Bomb disposal teams need to inspect, move and open suspect objects without sending a person up to them. They need a tracked bomb disposal robot with an arm. It drives to the object through ordinary doors and up stairs, and it works from floor level to above a tall vehicle's roof. It must work to either side without turning the whole vehicle.

The operator steers by radio or by a trailing cable and sees only through the robot's cameras. If the link or the power fails, driving stops and the arm holds its load. A dead robot must be towed away by hand line or vehicle, with few tools. It works outdoors in rain, on kerbs and rubble.

This is a premium product: reliability and repair in the field come before price. The maker is a small builder of special vehicles with a general metalworking shop. Its usual suppliers cover castings, mouldings, extrusions, gears, electronics and finishing.

| Target | Limit |
|---|---|
| Yearly volume | 40 |
| Clear door width to pass | 850 mm |
| Stowed length, height | 1,800 mm, 1,250 mm at most |
| Mass with batteries | 400 kg at most |
| Payload | 27 kg (60 lb), held 1.2 m ahead of the vehicle's front |
| Fingertip height | 2.2 m at least; also down to the floor |
| Gripper opening | 250 mm at least |
| Stairs, with payload | 40°, risers of 180 mm |
| Speed on the level | 1.5 km/h at least |
| Running time | 2 h |
| Supply | 24 V |
| Tool mount | ISO 9409-1-50-4-M6, for the users' existing tools |
| Weather | rain from any side |

## Design

**What the stairs and the reach ask**

Two cases size the robot. On a 40° stair, 345 kg of robot and 27 kg of payload pull back with 372 × 9.81 × sin 40° = 2,350 N. At full reach the payload hangs far outside the tracks, so the arm's torque and the vehicle's balance both matter. Reaching sideways is the worse balance case, because the robot must be narrow.

**One long belt a side**

Flipper tracks would allow a shorter chassis, but they add pivots, drives and seals. The length limit leaves room for a rigid track. With 180 mm risers at 40°, the stair edges lie 280 mm apart. End axles 1,137 mm apart therefore span about four of them.

Each side has one belt, 150 mm wide, on three wheels. The axles stand 197 mm up, just above a riser, so the 24 mm cleats meet the first edge below the wheel's centre. HDPE shoes back the ground run between the wheels, 0.3 mm above the belt's lugs.

The 80 belts a year justify one press mould. Each is moulded as an open length and closed by a hinged lacing, so it opens by pulling a pin. The lacing holds 33 kN/m × 0.144 m = 4.8 kN. The peak pull is 350 N m / 0.168 m = 2.1 kN. The belt's preload comes on top; with it, the lacing's fatigue has to be worked out.

**Track drives inside the cross tubes**

The stair asks 2,350 / 2 × 0.168 = 197 N m a side before track losses. An 800 W motor at 3,000 rpm gives 2.55 N m. Through 100:1 at 92% that is 234 N m, with 350 N m at the peak. The belt then runs at 30 rev/min × 1.056 m = 1.9 km/h.

Both motors in one tube would leave only 60 mm between their brakes for two sets of leads. The left motor (left and right are as seen from the front) therefore lies in the front tube and the right one in the rear tube, and one side frame turned end for end serves both sides.

Each driven hub runs on two 140 mm bore bearings around the reducer. Three M6 bolts couple it to the drive, so removing six bolts frees the robot for towing by its front hook. The other wheels sit on eccentrics with 11 mm throw. The end one takes up 22 mm of belt each way from mid travel.

**Frame for forty a year**

Castings would need patterns and would still need machining. At this volume I cut the chassis from 6061 plate and tube and weld it. Seats and threads are machined after welding, so distortion does not reach the bearings. The belly and the bent covers are 5052, which takes the bends. The side frames are 12.7 mm plate.

**Batteries as ballast**

Two 12 V, 65 Ah lead batteries weigh 41 kg and stand low between the tracks. Lithium cells could save some 30 kg, but here the weight is useful.

With the arm straight out to the left, payload and arm tip the robot about the belt's outer edge with an estimated 790 N m. The other 287 kg holds it down with 287 × 9.81 × 0.355 = 1,000 N m. Taking 30 kg away would cut that by 104 N m.

**An arm that folds back over the body**

The upper arm is 725 mm long, with the elbow axis offset by 120 mm so that the forearm folds on top of it. The forearm is 310 mm and the wrist 418 mm to the tool face, with a 150 mm extension.

Linear actuators lose at the shoulder. On a 100 mm lever one would have to push over 10 kN, and it could not cover the 200° from folded back to reaching down in front. Rotary drives lie inside the joint drums instead.

At full extension the load is 1.893 m from the shoulder:

- Shoulder: the payload takes 27 × 9.81 × 1.893 = 501 N m. The arm, estimated at 58 kg centred 0.96 m out, adds 546 N m. The drive gives 1,200 N m.
- Elbow: 307 N m from the payload and about 177 N m from its own links, against 550 N m.
- Wrist pitch: 225 N m and about 91 N m, against 400 N m.

A 105 mm planetary reducer is rated at only 250 N m. Shoulder and elbow therefore use cycloidal reducers rated at 1,500 and 612 N m, which contain their own main bearings. A hollow trunnion carries the far cheek. The 80 × 80 × 5 mm arm tube has a section modulus of 35,300 mm³, so even the full 1,050 N m bends it to only 30 MPa, where 6061 beside a weld yields at about 110 MPa. The welds' fatigue is not worked out yet.

**Turret and side box**

The turret turns 90° each way on two tapered roller bearings, driven by a hollow strain wave reducer of 281 N m. All power for the arm must pass its 17 mm bore. If every motor were driven from the body, more than fifty conductors would have to twist in it. A box on the turret and a small one on the wrist therefore carry the arm's boards, and eleven conductors are enough. The body's lid stays 29 mm under the turret table, so the turret's box can swing over it.

**Wrist and gripper**

Wrist pitch ends in a 40:1 worm set. A lead screw pushes the slide with 1,000 N; load and guide friction are estimated to need 770 N. Roll has 20 N m, which holds 27 kg up to 75 mm off its axis.

One worm turns both finger wheels, and parallel links keep the jaws level. Its 2.5° lead holds the grip without power. The wheels share 70 N m, so each jaw presses with 35 / 0.160 = 219 N. The jaws open 294 mm. The gripper bolts to the ISO tool face and leaves its motor behind in the roll sleeve, so changing tools breaks no plug.

A drive hexagon that stands 14 mm out of the face needs a hole in every existing tool. The motor's hexagon therefore ends 9.2 mm behind the face, just under the 9 mm recess, and the gripper's worm reaches in to it with a 10.5 mm nose. They share 4.3 mm of full flats. At the motor's peak of 7.9 N m the 6 mm hexagon's corners press with 7,900 × 6 / (6² × 4.3) = 306 MPa. The worm is of quenched and tempered 42CrMo4, which yields at 750 MPa.

**Cables, stopping and weather**

Two conduits loop round the shoulder's left end. A sleeved loop crosses the elbow between glands. Joint leads end in plugs under gasketed lids.

A stop or a lost link opens the contactor and removes the brakes' supply. Tracks, turret, shoulder, elbow, wrist pitch and roll have spring brakes. Worms or a screw hold grip, tilt and extension. Radio and cameras stay on. A reel under a hood pays out the control cable, which is still to be chosen.

**Order of assembly and service**

The chassis is welded, machined and painted first. Shoes, axles, wheels and belts follow, then the turret on its deck, the body and the batteries. The arm goes on joint by joint, each drive wired while its drum is open. The side box, camera head and long looms come last, before the lids. Belts, gripper and batteries can each be changed without opening a gearbox.

**Check against the brief**

- Door: met. The belts are 714 mm over their pins, and the stowed cable loops bring the whole to about 750 mm.
- Length and height: met, at 1,613 mm over the cable guide and 1,103 mm over the camera.
- Mass: met by estimate, at 345 kg.
- Payload: missed in part. The load point reaches 1.35 m ahead of the belts, and the drives have torque to spare on estimated link masses, which is to be tested. But the jaws hold 27 kg by friction alone only where the coefficient is 0.6 or more.
- Height: met, at 2.45 m with the extension in. The floor is reached with the upper arm level and the forearm 30° down.
- Gripper opening: met, at 294 mm between the pads and about 265 mm past the finger hook.
- Stairs: the rated torque is 19% above the need, which must cover the tracks' losses with some 440 N of pull. The shoes' friction has to be worked out against that, and stronger track drives fitted if it takes more. The losses, the balance and the grip on the first edge are to be tested.
- Speed: met, at 1.9 km/h.
- Running time: 1,560 Wh over 2 h is 780 W at best, and lead batteries give less at that rate. To be tested.
- Supply: met, by two 12 V batteries in series.
- Tool mount: met. Pilot, threads and dowel follow the standard, and the gripper's drive hexagon ends 0.2 mm below the floor of the recess, clear of a tool's pilot.
- Rain: to be tested.
- Kerbs and rubble: the chassis clears the ground by 92 mm. To be tested.
- Either side: met by estimate on level ground, by 90° of turret each way and 1,000 N m against 790 N m.
- Control: radio and four cameras are fitted; the cable is still to be chosen.
- Failed link or power: the brakes' hold on the stair and at full reach is to be tested.
- Towing: one spanner frees the belts, but from their brakes too, so the line must hold first. The pull by hand is to be tested.
- Volume: suits cut and machined parts. Price is not costed.

Four weak spots remain. Sideways reach with full payload is for level ground only. The controller therefore limits this reach by a tilt sensor on the control board, always reckoning with full payload, and stops the tracks before they carry the outstretched arm past that limit, which has to be tested on slopes. On a cross slope beyond about 15°, the turret cannot turn the loaded, outstretched arm. Whether the buyer needs that is still to be asked; it would take a stronger turret drive. Holding 27 kg by friction alone needs a coefficient of 0.6 at the pads, so heavy objects should be held by a handle or the finger hook. Before release the grip drive must press twice as hard, with 438 N a jaw, so that 265 / 876 = 0.3 is enough. Its worm set and links have to be worked out for that, with a further gear stage in the gripper because no stronger motor fits the roll sleeve, and the hold tested on wet objects; the jaws will close more slowly. The model still has the grip drive of 219 N a jaw. In folded poses the arm can meet the body before its joints reach their limits, so the controller stops it short by the joints' own sensors. The barred poses must be worked out and tested before release.

design.py (build123d, millimetres) builds the pieces and their assembly, and ends with product, the parts list, where each made piece names the folder of its shop programs. Its other words: bodies: what moves as one, the first standing still; joins: how the copies of a body hold; joints: a tree, each at 0 in the pose drawn; stops: copies that meet at the end of a range; loops: pins that close a linkage; couples: gears, screws, belts and cables; order: each copy with the way it comes from, and how far; show: about six seconds of the product at work; yearly: how many are made in a year; spec: the ratings, loads, sizes and flows of such a product; drives: what moves each axis; tools: tool points with their payload; harnesses: wires and cables with their ends, holds and runs, cut to length; tolerances: datums, sizes and fits that matter, by piece. Part 1 of 6:

FILE: design.py
"""Tracked bomb disposal robot: one belt on three wheels a side, a seven-motion arm and a pan and tilt camera."""

import math
from contextlib import contextmanager
from functools import cache

from build123d import *


def ring(circle, count, start=0):
    """Places evenly spaced on a pitch circle."""
    turns = [math.radians(start + 360 * k / count) for k in range(count)]
    return [(circle / 2 * math.cos(t), circle / 2 * math.sin(t)) for t in turns]


def pinned(circle, count, start=0):
    """A pitch circle of screws, and the one place on it that takes a locating pin."""
    places = ring(circle, count, start)
    return places[1:], places[:1]


def grid(us, vs):
    return [(u, v) for u in us for v in vs]


def pair(half, middle=0):
    return (middle - half, middle + half)


def about(centre, places):
    return [(centre[0] + u, centre[1] + v) for u, v in places]


# Stock, threads and fits
THIN, SHEET, WALL, QUARTER, BAR, PLATE, THICK = 1.9, 3.04, 4.76, 6.35, 9.53, 12.7, 15.88
PITCH = {3: 0.5, 4: 0.7, 5: 0.8, 6: 1, 8: 1.25, 10: 1.5, 16: 1.5, 20: 1.5, 22: 1.5}
CLEAR = {3: 3.4, 4: 4.5, 5: 5.5, 6: 6.6, 8: 9, 10: 11}
HEAD = {3: 5.5, 4: 7, 5: 8.5, 6: 10, 8: 13, 10: 16}
COUNTERBORE = {3: 7, 4: 8.5, 5: 10.5, 6: 11.5, 8: 14.5, 10: 17.5}
BUTTON = {3: 5.7, 4: 7.6, 5: 9.5, 6: 10.5, 8: 14}
KEY_AF = {3: 2.5, 4: 3, 5: 4, 6: 5, 8: 6, 10: 8}
LEAD_IN, TIGHT, SLIDING, SLIP, CUTTER_R, SHIM, OUTPUT_SHIM = 0.5, 0.02, 0.03, 0.06, 8.5, 0.5, 0.46
GASKET, GASKET_SET = 1.5, 1.2  # free, and squeezed by a fifth

# Bearings and seals: bore, outside, width
HUB_BEARING, IDLER_BEARING, SMALL_BEARING = (140, 175, 18), (70, 90, 10), (25, 47, 12)
TURRET_BEARING, WORM_BEARING = (139.7, 181, 21.4), (20, 47, 15.25)
TRUNNION_BEARING, CROSS_BEARING, ROLL_BEARING, GRIP_BEARING = (30, 55, 13), (25, 52, 15), (50, 65, 7), (12, 32, 10)
HUB_SEAL, TURRET_SEAL = (145, 175, 15), (160, 190, 15)  # DIN 3760, type AS
WEAR_SLEEVE_T, WEAR_SLEEVE_L, WEAR_SLEEVE_TIGHT = 0.28, 17, 0.08  # a hard track, which the standard seal stretches over
ROLL_SEAL, PAN_SEAL, TILT_SEAL = (55, 68, 7), (50, 58, 4), (36, 46, 5.5)
BUSH_D, BUSH_SEAT, BUSH_LENGTH, BUSH_RIM = 16, 20, 6, 1.5
GLANDS = {"Small gland": (16, 5.2), "Large gland": (20, 11.5), "Conduit gland": (20, 16.6), "Arm gland": (16, 8), "Barrier gland": (16, 6.7)}  # EN 60423 thread, and the grip

# Running gear
WHEEL_R, WHEEL_TEETH, SPAN_PITCHES, FRONT_Y = 163, 13, 7, -690
BELT_T, CLEAT_H, CLEAT_FOOT, CLEAT_TOP, CLEAT_HOLLOW, LUG_H, LUG_R, RIDGE, RIVET_D = 10, 24, 60, 52, (34, 12), 8, 12, 12, 4.5
LUG_FOOT, LUG_TOP, HOLLOW_SLOPE = 22, 9, 72
CORD = BELT_T / 2  # lugs and pockets have one pitch on the cords' line
BELT_PITCH = 2 * math.pi * (WHEEL_R + CORD) / WHEEL_TEETH
WHEEL_SPAN, CLEATS, AXLE_Z = SPAN_PITCHES * BELT_PITCH, 4 * SPAN_PITCHES + WHEEL_TEETH, WHEEL_R + BELT_T + CLEAT_H
MIDDLE_Y, REAR_Y = FRONT_Y + WHEEL_SPAN, FRONT_Y + 2 * WHEEL_SPAN
END_WHEELS = [(y, 0, WHEEL_R) for y in pair(WHEEL_SPAN)]
BELT_X, BELT_W, RIM_W, BELT_PHASE, SPLICE_CLEAT = 280, 150, 100, 92.5, 1
SPLICE_GAP, LEAF, LEAF_T, RIVET_ROW, RIVETS, SKIVE = 6, 16, 1, 11, range(-63, 64, 18), 1.2
EDGE_RIVETS, LUG_PIN_D, LUG_PIN_L, LUG_PIN_HEAD, LUG_PIN_RISE = (RIVETS[0], RIVETS[-1]), 6, 24, (14, 2), 1
SHOE_Z, SHOE_T, SHOE_HALF, SHOE_SLEEVE, SHOE_BOLTS = 112, 25, 150, 18, grid(pair(90), [0])
SHOE_POST_D, SHOE_POST_RELIEF = 40, (28, 1.5)
SHOES = grid(pair(WHEEL_SPAN / 2), [SHOE_Z])
WEB_T, SPROCKET_BORE, SPROCKET_BOLTS, IDLER_BORE, IDLER_BOLTS = 8, 198, ring(218, 4, 45), 106, ring(126, 4, 45)

# Side frames and cross tubes
FRAME_X, FRAME_NOSE_R, FRAME_TOP, FRAME_CORNER, CROSS_TUBE, CROSS_TUBE_WALL = 173.6, 105, 380, 30, 150, 5
FRAME_OUT_X = FRAME_X + PLATE

# Stations along a driven axle, from the robot's middle
HUB_X, INNER_BEARING_X, AXLE_END_X, DISCONNECT_X, HUB_END_X = FRAME_OUT_X + 16, FRAME_OUT_X + 32, 300, 312, 344
AXLE_PILOT, AXLE_FLANGE_T, AXLE_BOLTS = 120, 14, ring(172, 6, 30)
DISCONNECTS, PLATE_RIM_T = ring(186.5, 3, 90), 8

# Idler wheels, each on an eccentric at mid travel: the end one gives 22 of belt each way, the middle one lowers its wheel for turns on hard floors
THROW, IDLER_HUB, IDLERS = 11, 32, {"end": (-WHEEL_SPAN, 90), "middle": (0, 0)}  # place along the frame, and the throw's direction
STUB_CIRCLE, STUB_PILOT, STUB_D, STUB_FLANGE_T, STUB_CAP_BOLTS = 84, 50, 40, 12, ring(24, 3)
ECCENTRIC_X, ECCENTRIC_COLLAR, INDEX_DOWEL = (BELT_X - IDLER_HUB - 6, BELT_X + IDLER_HUB + 10), 76, [(-30, 0)]
INDEX_D, INDEX_CIRCLE, INDEX_HOLES, STUB_CAP_X = 100, 76, 24, ECCENTRIC_X[1] + PLATE
LOCK_HOLES = [ring(INDEX_CIRCLE, 1, 180 + steps * 360 / INDEX_HOLES)[0] for steps in (0, 2.5)]  # the second halves the step

# Track and turret reducers: body, its length, flange, its thickness, output, its height, pilot
LARGE = (105, 70, 146, 10, 84, 26, 40)
LARGE_BOLTS, LARGE_OUTPUT_BOLTS = ring(123, 6, 30), ring(63, 6)
OUTPUT_X = AXLE_END_X + LARGE[5]

# Cycloidal reducers behind a planetary stage: the stage, its length, carrier, case, length, flange, its thickness, pilot
SHOULDER_UNIT, ELBOW_UNIT = (105, 78, 140, 156, 70, 183, 20, 100), (80, 55, 106, 118, 62, 133, 16, 80)
SHOULDER_CARRIER_BOLTS, SHOULDER_CARRIER_DOWELS = pinned(123, 12)
SHOULDER_BOLTS, SHOULDER_DOWELS = pinned(167, 12)
ELBOW_CARRIER_BOLTS, ELBOW_CARRIER_DOWELS = pinned(94, 12, 90)
ELBOW_BOLTS, ELBOW_DOWELS = pinned(121, 12)
PIN, SMALL_PIN, PIN_L = 8, 6, 24
DIAMOND_PINS, PIN_HEAD_PLAY = {"Shoulder diamond pin": PIN, "Elbow diamond pin": SMALL_PIN}, 0.12

# Motors: diameter, length
TRACK_MOTOR, JOINT_MOTOR, ELBOW_MOTOR, MOTOR_FLANGE_T, BRAKE_L = (82, 170), (82, 76), (60, 66), 6, 24
MOTOR_BOLTS = {105: (5, ring(93, 4, 45)), 80: (4, ring(70, 4, 45))}
GEAR_MOTOR, GEAR_MOTOR_BOLTS, GEAR_MOTOR_PILOT, GEAR_MOTOR_SHAFT = (42, 112), ring(35, 4, 45), 25, 10
PITCH_MOTOR, PITCH_MOTOR_BOLTS, PITCH_SHAFT, ROLL_MOTOR, ROLL_SHAFT = (52, 145), ring(42, 4, 45), 14, (42, 134), 12
GRIP_MOTOR, GRIP_MOTOR_BOLTS = (32, 72), ring(23, 3, 90)

# Chassis and body
CHASSIS_X = 100
WELL_X = CHASSIS_X - PLATE
NOSE_Y, TAIL_Y, STEP_Y, KEEL_Z, DECK_Z, FLOOR_Z = -428, 350, -140, 92, 337, 402
BELLY_Z = KEEL_Z + 6 + WALL
BODY_X, BODY_Y, BODY_H = 168, (-150, 465), 101
RIM_Z = FLOOR_Z + BODY_H + QUARTER
LID_Z = RIM_Z + GASKET_SET + WALL
WELL_Y, SILL_Y, SILL_BOLTS = (-134, 336), (-170, STEP_Y + WALL), grid(pair(31), [-156])
DRAINS, DUCT_AT, DUCT, DUCT_Y = grid([0], (-330, 280)), (-25, AXLE_Z), (25, 2), (TAIL_Y - 13, REAR_Y - CROSS_TUBE / 2 + 8)
OUTRIGGER_H, OUTRIGGERS = 125, [(-410, DECK_Z), (-125, FRAME_TOP), (300, FRAME_TOP)]  # each one's place, and its upper edge
FLOOR_BOLTS = grid(pair(WELL_X + PLATE / 2), (-100, 85, 325))
DECK_BOLTS = grid(pair(WELL_X + PLATE / 2), (-420, -264, -165))
LID_BOLTS = grid(pair(BODY_X - 11), range(-139, 455, 59)) + grid(pair(32) + pair(95), (-139, 451))
BATTERY, BATTERY_Y, PAD_T, CUSHION = (168, 260, 178), 58, 3, (25, 270)
BATTERY_RODS, CLAMP_H, CLAMP_W = grid([0], pair(BATTERY[1] / 2 + 11, BATTERY_Y)), 10, 19.05
LARGE_BOARD, SMALL_BOARD, BOARD_T, BOARD_EDGE, STANDOFF_L = (72, 160), (72, 140), 1.6, 5, 14
BODY_BOARDS = {"front": (124, -48), "rear": (124, 298), "turret": (-124, -48), "control": (124, 121)}
STOP_AT, ISOLATOR_AT, AERIAL_AT, BREATHER_AT, CHARGE_AT = (62, 455), (120, 455), (100, 420), (185, 462), (-70, 456)
FUSE_AT, CONTACTOR_AT, DISTRIBUTOR_AT, RADIO_AT = (-126, 226), (-126, 319), (0, 400), (-124, 412)
UNIT_BOLTS, HEAT_BLOCK, BRIDGES, DRIVERS_AT = grid([0], pair(36)), (40, 22), grid([0], pair(52)), (4, 14)
GAP_PAD_T, BOARD_BOX_FLOOR, DRIVERS = STANDOFF_L - SHEET - QUARTER, 4, Pos(*DRIVERS_AT) * Rot(0, 0, 90)
REEL_Y, REEL_HOOD, REEL_FLANGE, REEL_BOLTS, REEL_MOTOR_BOLTS, REEL_HUB_BOLTS = 225, (270, 78), 298, ring(287, 6), ring(80, 3, 90), ring(34, 3, 90)
REEL_MOTOR_H, REEL_CORE, REEL_CORE_H, HOOD_BEND = 58, 130, 56, 8
GUIDE_AT, GUIDE_RISE, GUIDE_LENGTH, GUIDE_BOLTS = (440, 44), 30, 330, grid([0], (414, 432))

# Nose: deck, strap, hitch, and the glands of the cables under the deck
DECK_Y, NOSE_BEAM, NOSE_BEAM_BOLTS = -550, (25, 19.05), grid((-45, 85, 150), [-538])
STRAP_X, STRAP_KNEE_Z = (-16, 46), 300
STRAP_BOLTS = pair(21, sum(STRAP_X) / 2)
DRIVE_CAMERA_X, DRIVE_CAMERA_BOLTS = -120, grid(pair(30), [20])
HITCH_Y, HITCH_RIB_X, HITCH_BOLTS, HITCH_HALF, HITCH_WAIST = -84, 18, grid(pair(24), pair(66)), (38, 80), 24
HORN_AT, HORN_R, HORN_D, LATCH_AT, LATCH_W, LATCH_PIN = (-12, 42), 30, 26, (36, 30), 20, 10
NOSE_GLANDS = {"camera": ("Small gland", (5, 285)), "power": ("Large gland", (35, 285)), "signals": ("Small gland", (66, 285))}
TUBE_GLANDS, TUBE_GLAND_RISE = {"power": 90, "signals": 125}, 35

# The brace between the deck and the body's front corner
BRACE_X, BRACE_FOOT, BRACE_HEAD, BRACE_TOP, BRACE_BOLTS = (66, 110), 65, 35, 498, [(134, 452), (150, 478)]

# Turret and shoulder
TURRET_X, TURRET_Y, SHOULDER_Z = -48, -345, 650
PEDESTAL_Z, TURRET_Z, TURRET_H = DECK_Z + THICK, 408, 136
TURRET_HALF, TURRET_CORNER, BULGE, BULGE_H = (124, 102), 22, 14, 82
TURRET_SEAT = TURRET_H - LARGE[5] - OUTPUT_SHIM
TURRET_BOLTS, TURRET_OUTPUT_BOLTS, TRUNK_BORE = grid(pair(100), pair(62)), ring(63, 6, 90)[1:], 20
TRUNK_WAY, TRUNK_GROOVE, TABLE_RELIEF, TRUNK_LIP = (69, 18), (16, 12), 4, 4
TABLE_Z = TURRET_Z + TURRET_H + THICK
DRUM_D, DRUM_X, SEAM_X, CAN_X = 165, (-204, 61), -24, -132
FOOT_X, FOOT_W, FOOT_H, FOOT_BOLT_Y = (-112, 7), 32, 40, 92
SEAM, STUD_AT, STUD_H = 0.6, (93, -325), 40
TABLE_BLOCK, TABLE_BLOCK_AT, TABLE_BLOCK_BOLTS = (50, 16), (sum(FOOT_X) / 2, TURRET_Y - FOOT_BOLT_Y), grid(pair(18), [0])
DRUM_BORE, DRUM_SPIGOT, DRUM_GLAND, DRUM_WEB, TRUNNION_PILOT = 132, 148, (-80, -20), 16, 38
CAN_WALL, CAN_END, SPIGOT_L = 5, 17, 12
SHOULDER_CHEEK_X = (-206, 87)
SHOULDER_SEAT_X = SHOULDER_CHEEK_X[1] - SHOULDER_UNIT[4]
TRUNNION_BOLTS, SENSOR_BOLTS, SENSOR_T = ring(54, 4, 45), ring(72, 2, 90), 16
LOOP_CLAMP_X, LOOP_Z, LOOP_Y, CONDUIT = -62, 528, (116, 138), 16.5

# Upper arm and elbow
UPPER_ARM, ELBOW_OFFSET, ARM_LEAN = 725, 120, 6.4
ELBOW_Y = TURRET_Y + UPPER_ARM * math.cos(math.radians(ARM_LEAN)) - ELBOW_OFFSET * math.sin(math.radians(ARM_LEAN))
ELBOW_Z = SHOULDER_Z + UPPER_ARM * math.sin(math.radians(ARM_LEAN)) + ELBOW_OFFSET * math.cos(math.radians(ARM_LEAN))
ARM_TUBE, TUBE_WALL, YOKES, YOKE_PLATE, YOKE_BOLTS, CABLE_WAY = 80, 5, (180, 615), 92, grid(pair(22), pair(22)), 50
YOKE_DOWELS = grid(pair(30), [0])
LOOP_PAIR, LOOP_ENTRY, SOCKET_AT = pair(15), -85, 60
EAR_KNEE, EAR_TILT, EAR_LENGTH, EAR_HALF, EAR_BOLTS = 44, 28, 48, 36, YOKE_BOLTS[1::2]
EAR_HOLES = [Pos(0, EAR_KNEE) * Rot(EAR_TILT, 0, 0) * Pos(-x, EAR_LENGTH - 18, WALL) for x in LOOP_PAIR]
ELBOW_D, ELBOW_X, ELBOW_SEAT_X, ELBOW_WEB, ELBOW_WAY = 130, (-168, 88), 45, 32, (-4, -23)
ELBOW_CHEEK_X = (-170, ELBOW_SEAT_X + ELBOW_UNIT[4])

# Forearm and wrist, from the pitch axis
FOREARM, WRIST, STROKE = 310, 418, 150
PITCH_Y = ELBOW_Y - FOREARM
FORE_TUBE, FORE_TUBE_END, SPIGOT_BOLTS = 100, 244, grid((-100, -79), pair(33))
CASE_X, CASE_SPLIT, CASE_REAR, CASE_TOP, CASE_R = 48, 29, 95, 118, 76
CASE_BOLTS, CASE_DOWELS = [(-39, 110), (40, 110), (-61, -61), (61, -61), (83, -42)], [(15, 110), (58, -46)]
FLANGE_BOLTS = grid((-66, 66, 104), pair(41.5))
PITCH_MODULE, PITCH_TEETH, PITCH_WORM_D, SPUR_MODULE, SPUR_TEETH, SPUR_Y = 3, 40, 36, 1.5, 42, (76, 88)
WORM_Z = (PITCH_MODULE * PITCH_TEETH + PITCH_WORM_D) / 2
PITCH_MOTOR_Z = WORM_Z - SPUR_MODULE * SPUR_TEETH
WORM_SEAT, WORM_FRONT, WORM_CAP_BOLTS, CROSS_HEX = 33, -56, ring(60, 4, 45), 21
FORE_WAY, FORE_WAY_D, SENSOR_WAY = (145, -24), 32, (-32, 20)
PLUG_BOX_X, PLUG_BOX_Y, PLUG_BOX_Z, PLUG_BOX_WALL, PLUG_BOX_EXIT = (FORE_TUBE / 2, 165), pair(31, FORE_WAY[0]), (-49, 9), 5, (126, FORE_WAY[1])
PLUG_BOX_BOLTS = grid((PLUG_BOX_X[0] + PLUG_BOX_WALL, PLUG_BOX_X[1] - PLUG_BOX_WALL), (PLUG_BOX_Y[0] + PLUG_BOX_WALL, PLUG_BOX_Y[1] - PLUG_BOX_WALL))
SPUR_SEAT, CROSS_SEAT, CROSS_CORNERS, WHEEL_W = 16, 30, 34, 24
WORM_HUB, MOTOR_HUB, PITCH_WORM_L = (28, 20), (23.5, 15), 36
MOTOR_KEY, ROLL_KEY, PITCH_KEY, SMALL_KEY, LONG_KEY = (3, 3, 13), (4, 4, 28), (5, 5, 25), (5, 5, 32), (5, 5, 40)  # DIN 6885
WORM_KEY_AT = SPUR_Y[1] + 1 - SMALL_KEY[2] / 2
WRIST_TUBE_Y, WRIST_CHEEK_BOLTS = (-380, -130), grid((-215, -160), pair(28))
WRIST_CHEEK_X = FORE_TUBE / 2 + QUARTER
GUIDE_L, GUIDE_SIZE, GUIDE_SCREWS = 22, FORE_TUBE - 2 * TUBE_WALL - 0.6, grid([-369], pair(34))
WRIST_DECK_X, WRIST_DECK_Y, WRIST_DECK_BOLTS, WRIST_TOP = 71, (-376, -134), grid(pair(20), (-340, -175)), 148
WRIST_DECK_Z = FORE_TUBE / 2 + BAR
WRIST_COVER_BOLTS = grid((-324, -165), [WRIST_DECK_Z - BAR / 2])
ACTUATOR_AT, ACTUATOR_BOLTS = (-47, 80), grid(pair(18, -47), (-360, -300))
BOARD_BOX_Y, BOARD_BOX_Z, BOARD_BOX_T, BOARD_BOX_BEVEL = (-345, -130), (-8, 153), 56, 72
BOARD_BOX_X = WRIST_DECK_X + THIN
BOARD_BOX_BOLTS, WRIST_BOARD_AT, WRIST_WAY, PITCH_GLAND = [(-340, -3), (-135, -3), (-135, 148), (-271, 148), (-340, 79)], (-245, 42), (-243, 116), (24, 34)
HOOD_AT, HOOD, HOOD_APRON, HOOD_BOLTS, LAMP_AT = (39, 128), (66, 56, 38), (62, 10), grid(pair(22), [-14]), (-335, 100)
FRONT_PAD_AT, FRONT_PAD, FRONT_PAD_RECESS, FRONT_PAD_DEPTH, FRONT_PAD_BOLTS = (-28, 124), (56, 34), (30, 22), 5, grid(pair(21.5), [0])
LAMP_LEG, LAMP_WING = (-18, 52), [(-38, 0), (-38, 58, 25), (-14, 90, 15), (7, 93, 3), (7, 145, 3), (25, 145, 3), (60, 96, 5), (60, 0)]  # the wing: down from the lamp's stud, and outward
ARM_CAMERA_AT, ARM_CAMERA_BOLTS, ARM_CAMERA_WAY = (-86, -185), grid(pair(14, 36), pair(32)), (36, 0)
COVER_BLOCK_AT, COVER_BLOCK, COVER_BLOCK_BOLTS = (38, -152), (60, 24), grid(pair(8), [0])
BRACKET_X, BRACKET_Y, BRACKET_BOLTS = -236, (46, 130), grid((-35, 15), (56, CASE_REAR + PLATE / 2))
BOOM_AT, BOOM_DIP, BOOM_LENGTH, BOOM_D, BOOM_RODS, BOOM_BOLTS, BOOM_BLOCK = (163, 189), 9, 660, 16, pair(17), grid(pair(24), [0]), (70, 64, 30)
BOOM_TIP, BOOM_TIE_AT, BOOM_KNOBS, BOOM_POST_BOLTS = 25, 290, pair(16), (56, 88, 120)
BOOM_POST_HEAD, BOOM_POST_FOOT = (pair(40, BOOM_AT[0]), pair(25, BOOM_AT[1])), 25  # set back, so that the open fingers pass in front of the boom's tip
BREAKER_AT, BREAKER, BREAKER_RING = (30, 6), (25, 90), 38

# Slide and roll sleeve, back from the tool face
SLIDE_D, SLIDE_FRONT, SLIDE_WEB, SLIDE_REAR, POST_AT = 76, -29, (-150, -142), -268, -250
SLIP_RING_D, COLLAR, COLLAR_BEVEL, COLLAR_FLOOR = 56, (82, 126, 16.5), 4, 9
TORQUE_SCREW_L, TORQUE_SCREW_REACH, TORQUE_SOCKET = 12, 3, (6.4, 4)
NOSE_D, NOSE_T, PISTON_T, POST_D, POST_L, WEB_WAY, CAP_WAY, GRIP_MOTOR_AT = 120, BAR, 20, 14, 33, (0, 25.5), (0, 13.5), 18
NOSE_BOLTS, PISTON_BOLTS, SLEEVE_BOLTS, SLEEVE_REAR, SLIP_RING = ring(104, 6, 30), ring(68, 4, 45), ring(42, 4, 45), -95, (-137, -113)
TOOL_PILOT, TOOL_RECESS, TOOL_BOLTS, TOOL_DOWEL = 31.5, 9, ring(50, 4, 45), ring(50, 1)  # ISO 9409-1-50-4-M6

# Gripper, forward from the tool face
GRIP_MODULE, GRIP_TEETH, GRIP_WORM_D, GRIP_WHEEL_W, GRIP_SEAT, GRIP_CAP_T, GRIP_HEX = 1.25, 48, 29, 20, 6, 9, 6  # a lead of 2.5 degrees, which locks
DRIVE_PIVOT = ((GRIP_MODULE * GRIP_TEETH + GRIP_WORM_D) / 2, 45)
GRIP_WORM_L, PILOT_FLANGE = 26, (38, 3)
GRIP_NOSE = (10.5, GRIP_MOTOR_AT - 2.5)  # the worm's socket: diameter, and its reach behind the tool face
GUIDE_OFFSET, LINK, LINK_W, LINK_HEX, FINGER = (42, -24), 160, 26, 12, 135
GUIDE_PIVOT = (DRIVE_PIVOT[0] + GUIDE_OFFSET[0], DRIVE_PIVOT[1] + GUIDE_OFFSET[1])
GRIP_PHASE = 90 / GRIP_TEETH
GRIP_OPEN = 67 * GRIP_PHASE - 90
GRIP_CASE, GRIP_HALF, JAW_X, PAD = (102, 90), 30, -35.9, (70, 44)
LINK_Z = GRIP_HALF + BUSH_RIM + 0.1
GRIP_SPACE, GRIP_BODY_X, GRIP_SPIGOT, GRIP_WINDOW, GRIP_POST_D = GRIP_HALF - QUARTER, 30, 24, (60, 26), 12
GRIP_PLATE_BOLTS, GRIP_POSTS, FINGER_POST = grid(pair(25.5), (8, 82)), grid(pair(73), [79]), (-8, 36)
JAW, JAW_BOLTS, HOOK_BOLTS = (26, 76), grid([JAW_X + 13], (70, 108)), grid([-22], pair(14))

# Side box and camera head
BOX_X, BOX_Y, BOX_H, BOX_KNEE, BOX_LEAN = (112, 296), (-432, -160), 290, 105, 45
BOX_BOLTS, BOX_BOARDS = grid((150, 260), (-416, -180)), {"arm": (250, -300), "head": (168, -354)}
SPACER_L, SPACER_SINK = 11, 3.5
BOX_COVER_BOLTS = [(-423, 104), (-402, 192)] + grid((-423, -338, -254), [12]) + grid((-380, -310, -240), [281]) + grid([-169], (12, 102, 191, 281))
BOX_WAYS, VENT_AT = [(-179, 22), (-208, 22), (-235, 22), (-262, TRUNK_WAY[1])], (248, 62)
BOX_GLANDS, BOX_TOP = ("Conduit gland", "Conduit gland", "Arm gland", "Large gland"), TABLE_Z + BOX_H
PAN_AT, PAN_TEETH, PINION_TEETH, PAN_BLOCK_BOLTS, PAN_BLOCK_H, PAN_POCKET = (232, -290), 80, 22, grid(pair(38), pair(68)), 56, 24
PAN_CENTRES = (PAN_TEETH + PINION_TEETH) / 2
PAN_BOLTS, PAN_BORE, PAN_GAP, TOWER_OFFSET = ring(38, 4, 45), 14, 5, 52
TOWER_X, TOWER_Y, TOWER_H, TILT_Z = (-41, 24), 45, 170, 126
TOWER_STEP, TOWER_STEP_Z, TOWER_VENT, TILT_HUB = 12, (40, 100), (-4, 70), (50, 78, 16)
TOWER_BOLTS, TOWER_LID_BOLTS, TILT_BOLTS, TILT_HUB_BOLTS = grid([-30], (-22, 0, 22)), grid(pair(40), (6, 85, 165)), grid(pair(23), pair(23)), ring(26, 3, 90)
CAMERA_X, CAMERA_Y, CAMERA_L = (42, 152), 38, 215
CAMERA_LID_BOLTS, CAMERA_BOLTS, HEAD_LAMP_BOLTS = grid(pair(50), (-102, 0, 102)), grid([0], (-70, -25)), grid([0], pair(25, 5))
PAN_GEAR_Z, HEAD_WALL, TILT_PIN_L, WINDOW, HEAD_LAMP_WAY = (-12, -2), 8, 16, (56, 3), (0, 15)
YOKE_X, YOKE_FOOT_BOLTS = CAMERA_X[1] + BUSH_RIM + 0.2, pair(18)
HEAD_BOLTS = TOWER_BOLTS + grid([YOKE_X + PLATE / 2], YOKE_FOOT_BOLTS)


# ---------------------------------------------------------------- features

WAYS = {"+X": (1, 0, 0), "-X": (-1, 0, 0), "+Y": (0, 1, 0), "-Y": (0, -1, 0), "+Z": (0, 0, 1), "-Z": (0, 0, -1)}
CUT, MIDDLE = Mode.SUBTRACT, [(0, 0)]
HANGING, STANDING = (Align.CENTER, Align.CENTER, Align.MAX), (Align.CENTER, Align.CENTER, Align.MIN)


def frame(origin, z="+Z", x=None):
    x = x or ("+Y" if z in ("+X", "-X") else "+X")
    return Location(Plane(origin, WAYS.get(x, x), WAYS.get(z, z)))


def on(face, level, places=MIDDLE):
    """Places on the face that looks along an axis, given in the two other coordinates; z points out of the face."""
    k = "XYZ".index(face[1])
    return [frame((*p[:k], level, *p[k:]), face) for p in places]


def radial(d, z, count, start=0):
    return [frame((x, y, z), (x, y, 0), "+Z") for x, y in ring(d, count, start)]


def boss(places, d, height):
    with Locations(*places):
        Cylinder(d / 2, height, align=STANDING)


def drilled(places, d, depth):
    with Locations(*places):
        Cylinder(d / 2, depth, align=HANGING, mode=CUT)


def tapped(places, m, depth):
    """A blind thread over a core hole that is two and a half pitches deeper."""
    drilled(places, m, depth)
    drilled(places, round(m - PITCH[m] + 0.01, 1), depth + 2.5 * PITCH[m])


def counterbored(places, m, depth, sink=None):
    drilled(places, CLEAR[m], depth)
    drilled(places, COUNTERBORE[m], sink or m + 0.5)


def lead_in(places, d):
    """A chamfer at the mouth of a milled seat."""
    with Locations(*places):
        Cone(d / 2, d / 2 + 2 * LEAD_IN, 2 * LEAD_IN, align=HANGING, mode=CUT)


def seat_bore(places, d, depth):
    drilled(places, d, depth)
    lead_in(places, d)


def reamed(places, d, depth):
    """A blind dowel hole over a drilled one that is 2 deeper."""
    drilled(places, d, depth)
    drilled(places, round(d - 0.2, 1), depth + 2)


def block(xs, ys, zs, mode=Mode.ADD):
    with Locations((xs[0], ys[0], zs[0])):
        Box(xs[1] - xs[0], ys[1] - ys[0], zs[1] - zs[0], align=Align.MIN, mode=mode)


def outline(*corners, r=0, mode=Mode.ADD):
    """A polygon in the sketch; a corner's third number is its own radius."""
    face = Face(Wire.make_polygon([c[:2] for c in corners]))
    for x, y, radius in ((*c, r)[:3] for c in corners):
        if radius:
            face = face.fillet_2d(radius, [face.vertices().sort_by_distance((x, y, 0))[0]])
    add(face, mode=mode)


def panel(us, vs, r=0, mode=Mode.ADD):
    outline((us[0], vs[0]), (us[1], vs[0]), (us[1], vs[1]), (us[0], vs[1]), r=r, mode=mode)


def discs(places, d, mode=CUT):
    with Locations(*places):
        Circle(d / 2, mode=mode)


def hexagon(across, mode=Mode.ADD, turn=0):
    RegularPolygon(across / 2, 6, major_radius=False, rotation=turn, mode=mode)


def loop(wheels, grow=0):
    """The line of a belt anticlockwise round wheels (x, y, r); a negative radius presses from outside."""
    runs = []
    for (x0, y0, r0), (x1, y1, r1) in zip(wheels, wheels[1:] + wheels[:1]):
        turn = math.atan2(y1 - y0, x1 - x0) - math.acos((r0 - r1) / math.hypot(x1 - x0, y1 - y0))
        out = Vector(math.cos(turn), math.sin(turn))
        runs.append((Vector(x0, y0) + out * (r0 + grow), Vector(x1, y1) + out * (r1 + grow)))
    return Wire([edge for (a, b), (c, _) in zip(runs, runs[1:] + runs[:1]) for edge in (Edge.make_line(a, b), Edge.make_tangent_arc(b, b - a, c))])


def turned(start, outside, inside=()):
    """Revolves steps (diameter, to z) about Z, with a lead-in on each corner that is met from an end."""
    def side(steps, sign):
        sizes, points = [sign * d for d, _ in steps], []
        for k, (d, z1) in enumerate(steps):
            z0 = steps[k - 1][1] if k else start
            first, last = (LEAD_IN * (d > 0 and sizes[k] > max(rest, default=-999) + 2.9 * LEAD_IN) for rest in (sizes[:k], sizes[k + 1:]))
            points += [(d / 2 - sign * first, z0), (d / 2, z0 + first), (d / 2, z1 - last), (d / 2 - sign * last, z1)]
        return list(dict.fromkeys(points))
    points = side(outside, 1) + side(inside or [(0, outside[-1][1])], -1)[::-1]
    revolve(Face(Wire.make_polygon([(r, 0, z) for r, z in points])), Axis.Z)


def folded(corners, t):
    """The section of bent sheet that lies to the left of a line of corners; the inside radius is 1.25 t."""
    points = [Vector(*c) for c in corners]
    ways = [(b - a).normalized() for a, b in zip(points, points[1:])]
    right, left = [], []
    for p, a, b in zip(points, ways[:1] + ways, ways + ways[-1:]):
        q = p + Vector(-a.Y - b.Y, a.X + b.X) * (t / (1 + a.dot(b)))
        bend = a.cross(b).Z
        right.append((p.X, p.Y, bool(bend) * t * (2.25 if bend > 0 else 1.25)))
        left.append((q.X, q.Y, bool(bend) * t * (1.25 if bend > 0 else 2.25)))
    outline(*right, *left[::-1])


def teeth(module, count):
    """An involute gear's outline, 20 degrees, with a tooth on +X and a tenth of the module as backlash."""
    pitch_r, angle = module * count / 2, math.radians(20)
    base, root, tip = pitch_r * math.cos(angle), pitch_r - 1.22 * module, pitch_r + module
    low = max(base, pitch_r - 0.85 * module)
    involute = lambda a: math.tan(a) - a
    half = lambda r: (math.pi / 2 - 0.1) / count + involute(angle) - involute(math.acos(base / r))
    point = lambda r, a: Vector(r * math.cos(a), r * math.sin(a))
    foot, edges = half(low) + 0.28 * module / root, []
    for k in range(count):
        mid, then = 2 * math.pi * k / count, 2 * math.pi * (k + 1) / count
        up, down = ([point(r, mid + s * half(r)) for r in (low, pitch_r, tip)] for s in (-1, 1))
        edges += [Edge.make_line(point(root, mid - foot), up[0]), Edge.make_three_point_arc(*up), Edge.make_three_point_arc(up[2], point(tip, mid), down[2]),
                  Edge.make_three_point_arc(*down[::-1]), Edge.make_line(down[0], point(root, mid + foot)), Edge.make_line(point(root, mid + foot), point(root, then - foot))]
    add(Face(Wire(edges)))


def worm_body(module, pitch_d, half, shaft):
    """Coned at both ends, so that the thread runs out without a feather edge."""
    tip = pitch_d / 2 + module
    foot = half + tip - shaft / 2
    revolve(Face(Wire.make_polygon([(shaft / 2, 0, -foot), (tip, 0, -half), (tip, 0, half), (shaft / 2, 0, foot)])), Axis.Z)


def worm_thread(module, pitch_d, turns):
    """Cuts a right-handed single-start groove whose middle crosses +X at z = 0."""
    lead, slope = math.pi * module, math.tan(math.radians(20))
    flank = [(pitch_d / 2 + h, lead / 4 + 0.05 * module + h * slope) for h in (-1.25 * module, 1.2 * module)]
    groove = Face(Wire.make_polygon([(r, 0, w) for r, w in flank] + [(r, 0, -w) for r, w in flank[::-1]]))
    one = Solid.sweep(groove, Wire([Edge.make_helix(lead, lead, pitch_d / 2)]), is_frenet=True)
    for k in range(-turns, turns):
        add(one.moved(Pos(0, 0, k * lead)), mode=CUT)


def worm_wheel(module, count, worm_d, width):
    """A throated wheel about z = 0 with a tooth on +X; each gap is the room that its worm sweeps."""
    pitch_r, worm_r, lead, slope = module * count / 2, worm_d / 2, math.pi * module, math.tan(math.radians(20))
    centres, tip, rim = pitch_r + worm_r, worm_r + 1.2 * module, pitch_r + 1.5 * module

    def flank(r, z, side):
        turns = []
        for k in range(41):
            height = r - (r - centres + math.sqrt(tip ** 2 - z ** 2)) * k / 40
            along = side * (lead / 4 + 0.03 * module - (math.hypot(centres - height, z) - worm_r) * slope) + module / 2 * math.atan2(z, centres - height)
            turns += [side * (math.atan2(u, height) + (along - u) / pitch_r) for u in pair(math.sqrt(r ** 2 - height ** 2))]
        return Vector(r, 0, z).rotate(Axis.Z, math.degrees(side * max(turns)) + 180 / count)

    sections = []
    for z in (-0.51 * width, -width / 4, 0, width / 4, 0.51 * width):
        root = centres - math.sqrt(tip ** 2 - z ** 2) + 0.05 * module
        top = min(rim, centres - math.sqrt(max(0, (worm_r - module) ** 2 - z ** 2))) + 0.25 * module
        up, down = ([flank(root + (top - root) * share, z, side) for share in (0, 0.15, 0.4, 0.7, 1)] for side in (-1, 1))
        sections.append(Wire([Edge.make_spline(up), Edge.make_line(up[-1], down[-1]), Edge.make_spline(down[::-1]), Edge.make_line(down[0], up[0])]))
    with BuildSketch(Plane.XZ, mode=Mode.PRIVATE) as blank:
        panel((0, rim), pair(width / 2))
        discs([(centres, 0)], worm_d - 2 * module)
    sector = Solid.revolve(Plane.XZ * blank.face(), 360 / count, Axis.Z) - Solid.make_loft(sections)
    skin = sector.faces() - sector.faces().filter_by(GeomType.PLANE).filter_by(lambda face: abs(face.normal_at().Z) < 0.5)
    add(Solid(Shell([face.rotate(Axis.Z, 360 * k / count) for face in skin for k in range(count)])).fix())


def board_holes(size):
    return grid(pair(size[0] / 2 - BOARD_EDGE), (0, *pair(size[1] / 2 - BOARD_EDGE)))


def belt_places(pitches):
    """Places on a belt's inner face, x along it and y inward, so many pitches along its cords from the first cleat."""
    line, (x, y, r) = loop(END_WHEELS, CORD), END_WHEELS[0]
    first = line.param_at_point(about((x, y), ring(2 * (r + CORD), 1, BELT_PHASE))[0])
    steps = [(first + k / CLEATS) % 1 for k in pitches]
    return [Location(Plane(line.position_at(s), line.tangent_at(s), (0, 0, 1))) * Pos(0, CORD) for s in steps]


# The splice lies on the belt's back, between two cleats: the hinge, and a row of rivets on each side of it
LUGS = belt_places(range(CLEATS))
SPLICE = [place * Pos(0, -BELT_T) for place in belt_places((SPLICE_CLEAT + 0.5, *pair(RIVET_ROW / BELT_PITCH, SPLICE_CLEAT + 0.5)))]


# ---------------------------------------------------------------- chassis and body

def make_chassis_side():
    """A wall of the battery well; the deck and the body are screwed to its upper edges."""
    with BuildPart() as p:
        with BuildSketch():
            outline((NOSE_Y, DECK_Z), (NOSE_Y, KEEL_Z + 80, 15), (NOSE_Y + 80, KEEL_Z, 15), (TAIL_Y - 50, KEEL_Z, 15), (TAIL_Y, KEEL_Z + 50, 15), (TAIL_Y, FLOOR_Z), (STEP_Y, FLOOR_Z), (STEP_Y, DECK_Z))
        extrude(amount=PLATE)
        tapped(on("+Y", FLOOR_Z, [(y, PLATE / 2) for x, y in FLOOR_BOLTS if x > 0]), 6, 15)
        tapped(on("+Y", DECK_Z, [(y, PLATE / 2) for x, y in DECK_BOLTS if x > 0]), 8, 20)
    return p.part


def stub_at(y, angle):
    return about((y, AXLE_Z), ring(2 * THROW, 1, angle))[0]


def make_side_frame():
    """About the middle wheel. Turned end for end, it is the other side's: the right belt is driven at the rear, the left one at the front."""
    corner = FRAME_TOP - FRAME_CORNER
    with BuildPart() as p:
        with BuildSketch():
            add(Face(loop([(-WHEEL_SPAN, AXLE_Z, FRAME_NOSE_R), (WHEEL_SPAN, AXLE_Z, FRAME_NOSE_R), (WHEEL_SPAN, corner, FRAME_CORNER), (-WHEEL_SPAN, corner, FRAME_CORNER)])))
            discs([(WHEEL_SPAN, AXLE_Z)], AXLE_PILOT)
            discs(about((WHEEL_SPAN, AXLE_Z), AXLE_BOLTS), 8)
            for y, angle in IDLERS.values():
                discs([stub_at(y, angle)], STUB_PILOT)
                discs(about(stub_at(y, angle), ring(STUB_CIRCLE, 6, angle)), 8)
            discs([bolt for shoe in SHOES for bolt in about(shoe, SHOE_BOLTS)], 10)
        extrude(amount=PLATE)
    return p.part


def make_outrigger():
    """Joins the well to a side frame."""
    with BuildPart() as p:
        with BuildSketch():
            panel((0, FRAME_X - CHASSIS_X), (-OUTRIGGER_H, 0))
        extrude(amount=PLATE)
    return p.part


def make_belly():
    nose, tail, keel = NOSE_Y + 6, TAIL_Y - 6, BELLY_Z - WALL
    with BuildPart() as p:
        with BuildSketch(Plane.YZ):
            folded([(nose, DECK_Z), (nose, keel + 77), (nose + 77, keel), (tail - 47, keel), (tail, keel + 47), (tail, FLOOR_Z)], WALL)
        extrude(amount=WELL_X, both=True)
        drilled(on("-Z", keel, DRAINS), 16, WALL)
        for piece, at in NOSE_GLANDS.values():
            drilled(on("-Y", nose, [at]), GLANDS[piece][0], WALL)
        drilled(on("+Y", tail, [DUCT_AT]), DUCT[0], WALL)
    return p.part


def make_riser():
    with BuildPart() as p:
        with BuildSketch():
            panel(pair(WELL_X), (0, FLOOR_Z - DECK_Z))
        extrude(amount=WALL)
    return p.part


def make_deck_sill():
    """Welded to the sides and the riser, it closes the well under the deck's rear edge; the deck is bedded on it in sealant."""
    with BuildPart() as p:
        with BuildSketch():
            panel(pair(WELL_X), SILL_Y)
            discs(SILL_BOLTS, 8)
        extrude(amount=BAR)
    return p.part


def make_battery_stop():
    with BuildPart() as p:
        block(pair(60), pair(10.5), (0, PLATE))
        drilled(on("+Z", PLATE), 8, PLATE)
    return p.part


def make_battery_pad():
    with BuildPart() as p:
        with BuildSketch():
            RectangleRounded(100, BATTERY[1] - 20, 10)
        extrude(amount=PAD_T)
    return p.part


def make_battery_clamp():
    """Its ends hook over the upper battery."""
    half = BATTERY[1] / 2
    with BuildPart() as p:
        with BuildSketch():
            panel(pair(half + 21), pair(CLAMP_H), 2)
            panel(pair(half + 0.5), (-CLAMP_H, 0), mode=CUT)
        extrude(amount=CLAMP_W)
        drilled(on("+Y", CLAMP_H, [(y - BATTERY_Y, CLAMP_W / 2) for _, y in BATTERY_RODS]), CLEAR[8], 2 * CLAMP_H)
    return p.part


def make_turret_deck():
    """One plate between the side frames, from the nose to the body; y is measured from the turret's axis."""
    origin = (0, -TURRET_Y)
    with BuildPart() as p:
        with BuildSketch():
            panel(pair(FRAME_X - 0.5), (DECK_Y - TURRET_Y, STEP_Y - 0.5 - TURRET_Y), 3)
            discs([(TURRET_X, 0)], 100)
            discs(about(origin, [STUD_AT]), 8)
            discs(about((DRIVE_CAMERA_X, DECK_Y - TURRET_Y), DRIVE_CAMERA_BOLTS), 5)
        extrude(amount=THICK)
        counterbored(on("+Z", THICK, about(origin, DECK_BOLTS + SILL_BOLTS + NOSE_BEAM_BOLTS)), 8, THICK)
        counterbored(on("-Z", 0, about((TURRET_X, 0), LARGE_BOLTS)), 8, THICK)
        tapped(on("-Y", DECK_Y - TURRET_Y, grid(STRAP_BOLTS, [THICK / 2])), 5, 13)
    return p.part


def make_brace_upright():
    """Stands on the deck, against the body's front wall."""
    rear = BODY_Y[0]
    with BuildPart() as p:
        with BuildSketch():
            outline((rear - BRACE_FOOT, PEDESTAL_Z), (rear, PEDESTAL_Z), (rear, BRACE_TOP), (rear - BRACE_HEAD, BRACE_TOP, 10), (rear - BRACE_FOOT, FLOOR_Z, 30))
        extrude(amount=BAR)
    return p.part


def make_brace_gusset():
    """Flares from the outer upright to the body's corner, which is screwed to it."""
    root = BRACE_X[1] + BAR
    with BuildPart() as p:
        with BuildSketch():
            outline((root, PEDESTAL_Z), (root + 6, PEDESTAL_Z), (root + 6, FRAME_TOP, 10), (BODY_X, BRACE_TOP - 35, 10), (BODY_X, BRACE_TOP, 5), (root, BRACE_TOP))
            discs(BRACE_BOLTS, 6)
        extrude(amount=BAR)
    return p.part


def make_lashing_stud():
    with BuildPart() as p:
        turned(0, [(20, 18), (28, STUD_H)], [(CLEAR[8], STUD_H - 8.5), (COUNTERBORE[8], STUD_H)])
    return p.part


def tray(xs, ys, height, t):
    """A tray folded from one blank; the long walls lap the ends, and the corners are welded shut."""
    bend = 2.25 * t
    with BuildPart() as p:
        with BuildSketch(Plane.XZ.offset(-ys[0] - bend)):
            folded([(xs[0], height), (xs[0], 0), (xs[1], 0), (xs[1], height)], t)
        extrude(amount=ys[0] - ys[1] + 2 * bend)
        with BuildSketch(Plane.YZ.offset(xs[0] + bend)):
            folded([(ys[0], height), (ys[0], 0), (ys[1], 0), (ys[1], height)], t)
        extrude(amount=xs[1] - xs[0] - 2 * bend)
        for x in (xs[0], xs[1] - t):
            block((x, x + t), ys, (bend, height))
        for y in (ys[0], ys[1] - t):
            block((xs[0] + t + 0.5, xs[1] - t - 0.5), (y, y + t), (bend, height))
    return p.part


def make_body_tub():
    """Low enough for the side box to swing over it"""
    with BuildPart() as p:
        add(tray(pair(BODY_X), BODY_Y, BODY_H, SHEET))
        with BuildSketch():
            panel(pair(WELL_X), WELL_Y, 10)
            discs(FLOOR_BOLTS, CLEAR[6], Mode.ADD)
            discs([h for at in BODY_BOARDS.values() for h in about(at, board_holes(LARGE_BOARD))], 4.2, Mode.ADD)
            discs([h for at in (FUSE_AT, CONTACTOR_AT, DISTRIBUTOR_AT, RADIO_AT) for h in about(at, UNIT_BOLTS)], CLEAR[5], Mode.ADD)
        extrude(amount=SHEET, mode=CUT)
        drilled(on("-X", -BODY_X, about((0, -FLOOR_Z), [STOP_AT, ISOLATOR_AT, BREATHER_AT])), 22.5, SHEET)
        drilled(on("+Y", BODY_Y[1], about((0, -FLOOR_Z), [CHARGE_AT])), 22.5, SHEET)
        drilled(on("-Y", BODY_Y[0], about((0, -FLOOR_Z), BRACE_BOLTS)), CLEAR[6], SHEET)
    return p.part


def make_heat_block():
    with BuildPart() as p:
        with BuildSketch():
            RectangleRounded(*HEAT_BLOCK, 2)
        extrude(amount=QUARTER)
    return p.part


def make_side_panel():
    """A doubler against knocks."""
    with BuildPart() as p:
        with BuildSketch():
            RectangleRounded(315, BODY_H - 24, 6)
        extrude(amount=SHEET)
    return p.part


def body_frame(t, hole):
    with BuildPart() as p:
        with BuildSketch():
            panel(pair(BODY_X), BODY_Y, 2)
            panel(pair(BODY_X - 19), (BODY_Y[0] + 19, BODY_Y[1] - 22), 5, CUT)
            discs(LID_BOLTS, hole)
        extrude(amount=t)
    return p.part


def make_body_rim():
    """The boards' outer screws are driven through it; the gasket covers their holes."""
    with BuildPart() as p:
        add(body_frame(QUARTER, 5))
        drilled(on("+Z", QUARTER, [(x, y) for at in BODY_BOARDS.values() for x, y in about(at, board_holes(LARGE_BOARD)) if abs(x) > abs(at[0])]), 7, QUARTER)
    return p.part


def make_lid_gasket():
    return body_frame(GASKET, CLEAR[5])


def make_body_lid():
    with BuildPart() as p:
        with BuildSketch():
            panel(pair(BODY_X), BODY_Y, 2)
            discs(LID_BOLTS + about((0, REEL_Y), REEL_MOTOR_BOLTS), CLEAR[5])
            discs(about((0, REEL_Y), REEL_BOLTS), 4)
            discs(GUIDE_BOLTS, CLEAR[6])
            discs([(0, REEL_Y)], 50)
            discs([AERIAL_AT], 12.5)
        extrude(amount=WALL)
    return p.part


def make_reel_core():
    with BuildPart() as p:
        turned(-REEL_CORE_H + 6, [(REEL_CORE, 6)], [(REEL_CORE - 10, 0), (20, 6)])
        drilled(on("+Z", 6, REEL_HUB_BOLTS), CLEAR[5], 6)
    return p.part


def make_reel_cheek():
    with BuildPart() as p:
        with BuildSketch():
            Circle(REEL_HOOD[0] / 2 - 3.5)
            discs(MIDDLE, REEL_CORE + 0.2)
        extrude(amount=THIN)
    return p.part


def make_reel_hood():
    r, height = REEL_HOOD[0] / 2, REEL_HOOD[1]
    with BuildPart() as p:
        with BuildSketch(Plane.XZ):
            outline((0, 0), (r, 0, HOOD_BEND + THIN), (r, height - THIN, 3), (REEL_FLANGE / 2, height - THIN), (REEL_FLANGE / 2, height), (r - THIN, height, 3 + THIN), (r - THIN, THIN, HOOD_BEND), (0, THIN))
        revolve(axis=Axis.Z)
        drilled(on("+Z", height, REEL_BOLTS), CLEAR[4], THIN)
        drilled(on("-Y", -r, [(0, height - 22)]), 12, 4)
    return p.part


def make_guide_bracket():
    """Its socket points up and back."""
    with BuildPart() as p:
        with BuildSketch():
            panel((GUIDE_BOLTS[0][1] - 9 - GUIDE_AT[0], GUIDE_BOLTS[1][1] + 12 - GUIDE_AT[0]), (-GUIDE_AT[1], -10))
            with Locations(Rot(0, 0, GUIDE_RISE)):
                Rectangle(50, 36)
            fillet(vertices().sort_by_distance((4, -18, 0))[0], 5)
            fillet(vertices().sort_by_distance((-23, -10, 0))[0], 5)
        extrude(amount=16, both=True)
        mouth = [Rot(0, 0, GUIDE_RISE) * on("+X", 25)[0]]
        drilled(mouth, 20.03, 90)
        drilled(on("+Z", 16), 6, 8)
        tapped(on("-Y", -GUIDE_AT[1], [(y - GUIDE_AT[0], x) for x, y in GUIDE_BOLTS]), 6, 10)
    return p.part


def make_guide_tube():
    with BuildPart() as p:
        boss(on("+Z", 0), 20, GUIDE_LENGTH)
        drilled(on("-Z", 0), 12, GUIDE_LENGTH)
    return p.part

# ---------------------------------------------------------------- axles, wheels and belts

def make_axle_housing():
    """The hub's bearings slide onto its two journals, and the drive holds them on."""
    flange, journal, width, end = FRAME_OUT_X + AXLE_FLANGE_T, HUB_BEARING[0] - SLIDING, HUB_BEARING[2], AXLE_END_X
    with BuildPart() as p:
        turned(FRAME_OUT_X - 8, [(AXLE_PILOT - SLIP, FRAME_OUT_X), (192, flange), (HUB_SEAL[0], INNER_BEARING_X), (journal, INNER_BEARING_X + width + 2), (130, end - width - 10), (journal, end)],
               [(112, end - 50), (LARGE[0], end)])
        counterbored(on("+Z", flange, AXLE_BOLTS), 8, AXLE_FLANGE_T)
        tapped(on("+Z", end, LARGE_BOLTS), 8, 18)
    return p.part


def make_wheel_hub():
    """Its seats are a press fit on the bearings."""
    web, seat, width = BELT_X - WEB_T / 2, HUB_BEARING[1] - 2 * TIGHT, HUB_BEARING[2]
    with BuildPart() as p:
        turned(HUB_X, [(194, web - 12), (236, web), (SPROCKET_BORE - SLIP, DISCONNECT_X)], [(seat, INNER_BEARING_X + width), (168, AXLE_END_X - width), (seat, DISCONNECT_X)])
        drilled(on("+Z", web, SPROCKET_BOLTS), 8, 12)
        tapped(on("+Z", DISCONNECT_X, DISCONNECTS), 6, 14)
    return p.part


def make_output_shim():
    """Chosen from stock thicknesses, so that its plate meets the reducer's output and the housing together."""
    with BuildPart() as p:
        with BuildSketch():
            Circle(LARGE[4] / 2)
            discs(MIDDLE, LARGE[6] + 0.5)
            discs(LARGE_OUTPUT_BOLTS, CLEAR[10])
        extrude(amount=OUTPUT_SHIM)
    return p.part


def make_drive_plate():
    """Turns the hub through three disconnect bolts, which come out for towing."""
    with BuildPart() as p:
        turned(DISCONNECT_X - 6, [(HUB_BEARING[1] - 0.2, DISCONNECT_X), (SPROCKET_BORE - 0.5, DISCONNECT_X + PLATE_RIM_T), (160, OUTPUT_X + PLATE_RIM_T), (92, HUB_END_X)],
               [(LARGE[2] + 2, OUTPUT_X + OUTPUT_SHIM), (LARGE[6], OUTPUT_X + 5), (0, HUB_END_X)])
        counterbored(on("+Z", HUB_END_X, LARGE_OUTPUT_BOLTS), 10, HUB_END_X - OUTPUT_X)
        drilled(on("+Z", DISCONNECT_X + PLATE_RIM_T, DISCONNECTS), CLEAR[6], PLATE_RIM_T)
    return p.part


def sprocket(bore, bolts):
    rim, half = 2 * (WHEEL_R - LUG_H - 7), RIM_W / 2
    with BuildPart() as p:
        turned(-half, [(2 * WHEEL_R, -RIDGE / 2 - 0.5), (2 * (WHEEL_R - LUG_H - 2), RIDGE / 2 + 0.5), (2 * WHEEL_R, half)], [(rim, -WEB_T / 2), (bore, WEB_T / 2), (rim, half)])
        with BuildSketch():
            discs(ring(2 * (WHEEL_R + LUG_R - LUG_H + 2), WHEEL_TEETH), 2 * LUG_R + 7, Mode.ADD)
        extrude(amount=half, both=True, mode=CUT)
        drilled(on("+Z", WEB_T / 2, bolts), CLEAR[8], WEB_T)
    return p.part


def make_drive_sprocket():
    return sprocket(SPROCKET_BORE, SPROCKET_BOLTS)


def make_idler_sprocket():
    return sprocket(IDLER_BORE, IDLER_BOLTS)


def make_idler_hub():
    seat, width = IDLER_BEARING[1] - TIGHT, IDLER_BEARING[2]
    with BuildPart() as p:
        turned(-IDLER_HUB, [(102, -WEB_T / 2 - 12), (144, -WEB_T / 2), (IDLER_BORE - SLIP, IDLER_HUB)], [(seat, width - IDLER_HUB), (85, IDLER_HUB - width), (seat, IDLER_HUB)])
        drilled(on("+Z", -WEB_T / 2, IDLER_BOLTS), 8, 12)
    return p.part


def make_stub_axle():
    flange, end = FRAME_OUT_X + STUB_FLANGE_T, STUB_CAP_X - 0.4
    with BuildPart() as p:
        turned(FRAME_OUT_X - 8, [(STUB_PILOT - SLIP, FRAME_OUT_X), (104, flange), (56, ECCENTRIC_X[0]), (STUB_D - SLIDING, end)])
        drilled(on("+Z", flange, ring(STUB_CIRCLE, 6)), CLEAR[8], STUB_FLANGE_T)
        tapped(on("+Z", end, STUB_CAP_BOLTS), 8, 18)
    return p.part


def eccentric_blank():
    with BuildPart() as p:
        turned(ECCENTRIC_X[0], [(ECCENTRIC_COLLAR, BELT_X - IDLER_HUB), (IDLER_BEARING[0] + TIGHT / 2, ECCENTRIC_X[1])])
    return p.part


def make_eccentric():
    """Carries an idler wheel. It is turned on its stub axle, and the cap's screws then clamp it."""
    with BuildPart() as p:
        add(eccentric_blank())
        drilled(on("+Z", ECCENTRIC_X[1], [(THROW, 0)]), STUB_D, ECCENTRIC_X[1] - ECCENTRIC_X[0])
        reamed(on("+Z", ECCENTRIC_X[1], about((THROW, 0), INDEX_DOWEL)), SMALL_PIN - TIGHT, PIN_L / 2 + 1)
    return p.part


def sleeve(d, bore, length):
    with BuildPart() as p:
        turned(0, [(d, length)], [(bore, length)])
    return p.part


def make_stub_spacer():
    return sleeve(ECCENTRIC_COLLAR, IDLER_BEARING[0] + 0.2, ECCENTRIC_X[1] - BELT_X - IDLER_HUB)


def make_index_plate():
    """A hook spanner turns the eccentric by its notches, and a screw through the cap locks it in steps of 7.5 degrees."""
    with BuildPart() as p:
        with BuildSketch():
            Circle(INDEX_D / 2)
            discs(MIDDLE, STUB_D + 0.2)
            discs(ring(INDEX_CIRCLE, INDEX_HOLES), 6)
            discs(INDEX_DOWEL, SMALL_PIN + TIGHT)
            with PolarLocations(INDEX_D / 2, 6, 180 / INDEX_HOLES):
                RectangleRounded(8, 10, 1, mode=CUT)
        extrude(amount=PLATE)
    return p.part


def make_stub_cap():
    with BuildPart() as p:
        with BuildSketch():
            Circle(INDEX_D / 2 - 3)
            discs(STUB_CAP_BOLTS, CLEAR[8])
            discs(LOCK_HOLES, CLEAR[6])
        extrude(amount=QUARTER)
    return p.part


@cache
def open_belt():
    """Corded rubber, moulded in one length with hollow cleats, drive lugs and a guide ridge. Its ends are skived on both faces for the lacing,
    and each lug has a hole for its pin at either edge, so that it fits either side."""
    foot, top, back, tread = CLEAT_FOOT / 2, CLEAT_TOP / 2, -BELT_T, -BELT_T - CLEAT_H
    with BuildPart() as p:
        with BuildSketch():
            with Locations(*LUGS):
                Polygon((-foot, 0), (-foot, back), (-top, tread), (top, tread), (foot, back), (foot, 0), align=None)
            add(Face(loop(END_WHEELS, BELT_T)))
            add(Face(loop(END_WHEELS, BELT_T + CLEAT_H)), mode=Mode.INTERSECT)
            add(Face(loop(END_WHEELS)), mode=CUT)
            with Locations(*LUGS):
                Polygon((-LUG_FOOT / 2, -2), (LUG_FOOT / 2, -2), (LUG_TOP / 2, LUG_H), (-LUG_TOP / 2, LUG_H), align=None)
            with Locations(*[lug * Pos(0, back - CLEAT_H / 2 + 2) for lug in LUGS]):
                Trapezoid(*CLEAT_HOLLOW, HOLLOW_SLOPE, rotation=180, mode=CUT)
        extrude(amount=BELT_W / 2, both=True)
        with BuildSketch():
            add(Face(loop(END_WHEELS, 1)))
            add(Face(loop(END_WHEELS, 0.5 - LUG_H)), mode=CUT)
        extrude(amount=RIDGE / 2, both=True)
        with BuildSketch():
            add(Face(loop(END_WHEELS, SKIVE)))
            add(Face(loop(END_WHEELS, BELT_T + 2 * CLEAT_H)) - Face(loop(END_WHEELS, BELT_T)))
            add(SPLICE[0] * Face.make_rect(2 * LEAF + 2, 3 * CLEAT_H), mode=Mode.INTERSECT)
            add(SPLICE[0] * Face.make_rect(SPLICE_GAP, 2 * CLEAT_H))
        extrude(amount=BELT_W / 2, both=True, mode=CUT)
        with BuildSketch(*[Plane.XY.offset(z) for z in (-BELT_W / 2, BELT_W / 2 - LUG_PIN_L - 1)]):
            discs([lug * Pos(0, LUG_PIN_RISE) for lug in LUGS], LUG_PIN_D - 0.2, Mode.ADD)
        extrude(amount=LUG_PIN_L + 1, mode=CUT)
    return p.part


def rivets(level, across=RIVETS):
    return [row * spot for row in SPLICE[1:] for spot in on("-Y", level, grid([0], across))]


def make_track_belt():
    with BuildPart() as p:
        add(open_belt())
        drilled(rivets(-1), RIVET_D, BELT_T + 2)
    return p.part


def make_track_shoe():
    """Backs the ground run between two wheels on stairs and kerbs; it runs on the guide ridge."""
    sole, ear = BELT_T + CLEAT_H + LUG_H + 0.3 - SHOE_Z, SHOE_BOLTS[1][0] + 20
    with BuildPart() as p:
        with BuildSketch():
            outline((9 - SHOE_HALF, sole), (SHOE_HALF - 9, sole), (SHOE_HALF, sole + 8), (ear, 17), (-ear, 17), (-SHOE_HALF, sole + 8), r=4)
            discs(SHOE_BOLTS, SHOE_SLEEVE + 0.5)
        extrude(amount=SHOE_T)
    return p.part


def make_shoe_post():
    """Its relieved foot stands on its rim. Its sleeve passes the shoe, so that the screw clamps metal only."""
    length = BELT_X - SHOE_T / 2 - FRAME_OUT_X
    with BuildPart() as p:
        turned(0, [(SHOE_POST_D, length), (SHOE_SLEEVE, length + SHOE_T)], [SHOE_POST_RELIEF, (CLEAR[10], length + SHOE_T)])
    return p.part


# ---------------------------------------------------------------- cross tubes and nose

def axle_tube():
    with BuildPart() as p:
        Cylinder(CROSS_TUBE / 2, 2 * FRAME_X)
        Hole(CROSS_TUBE / 2 - CROSS_TUBE_WALL)
    return p.part
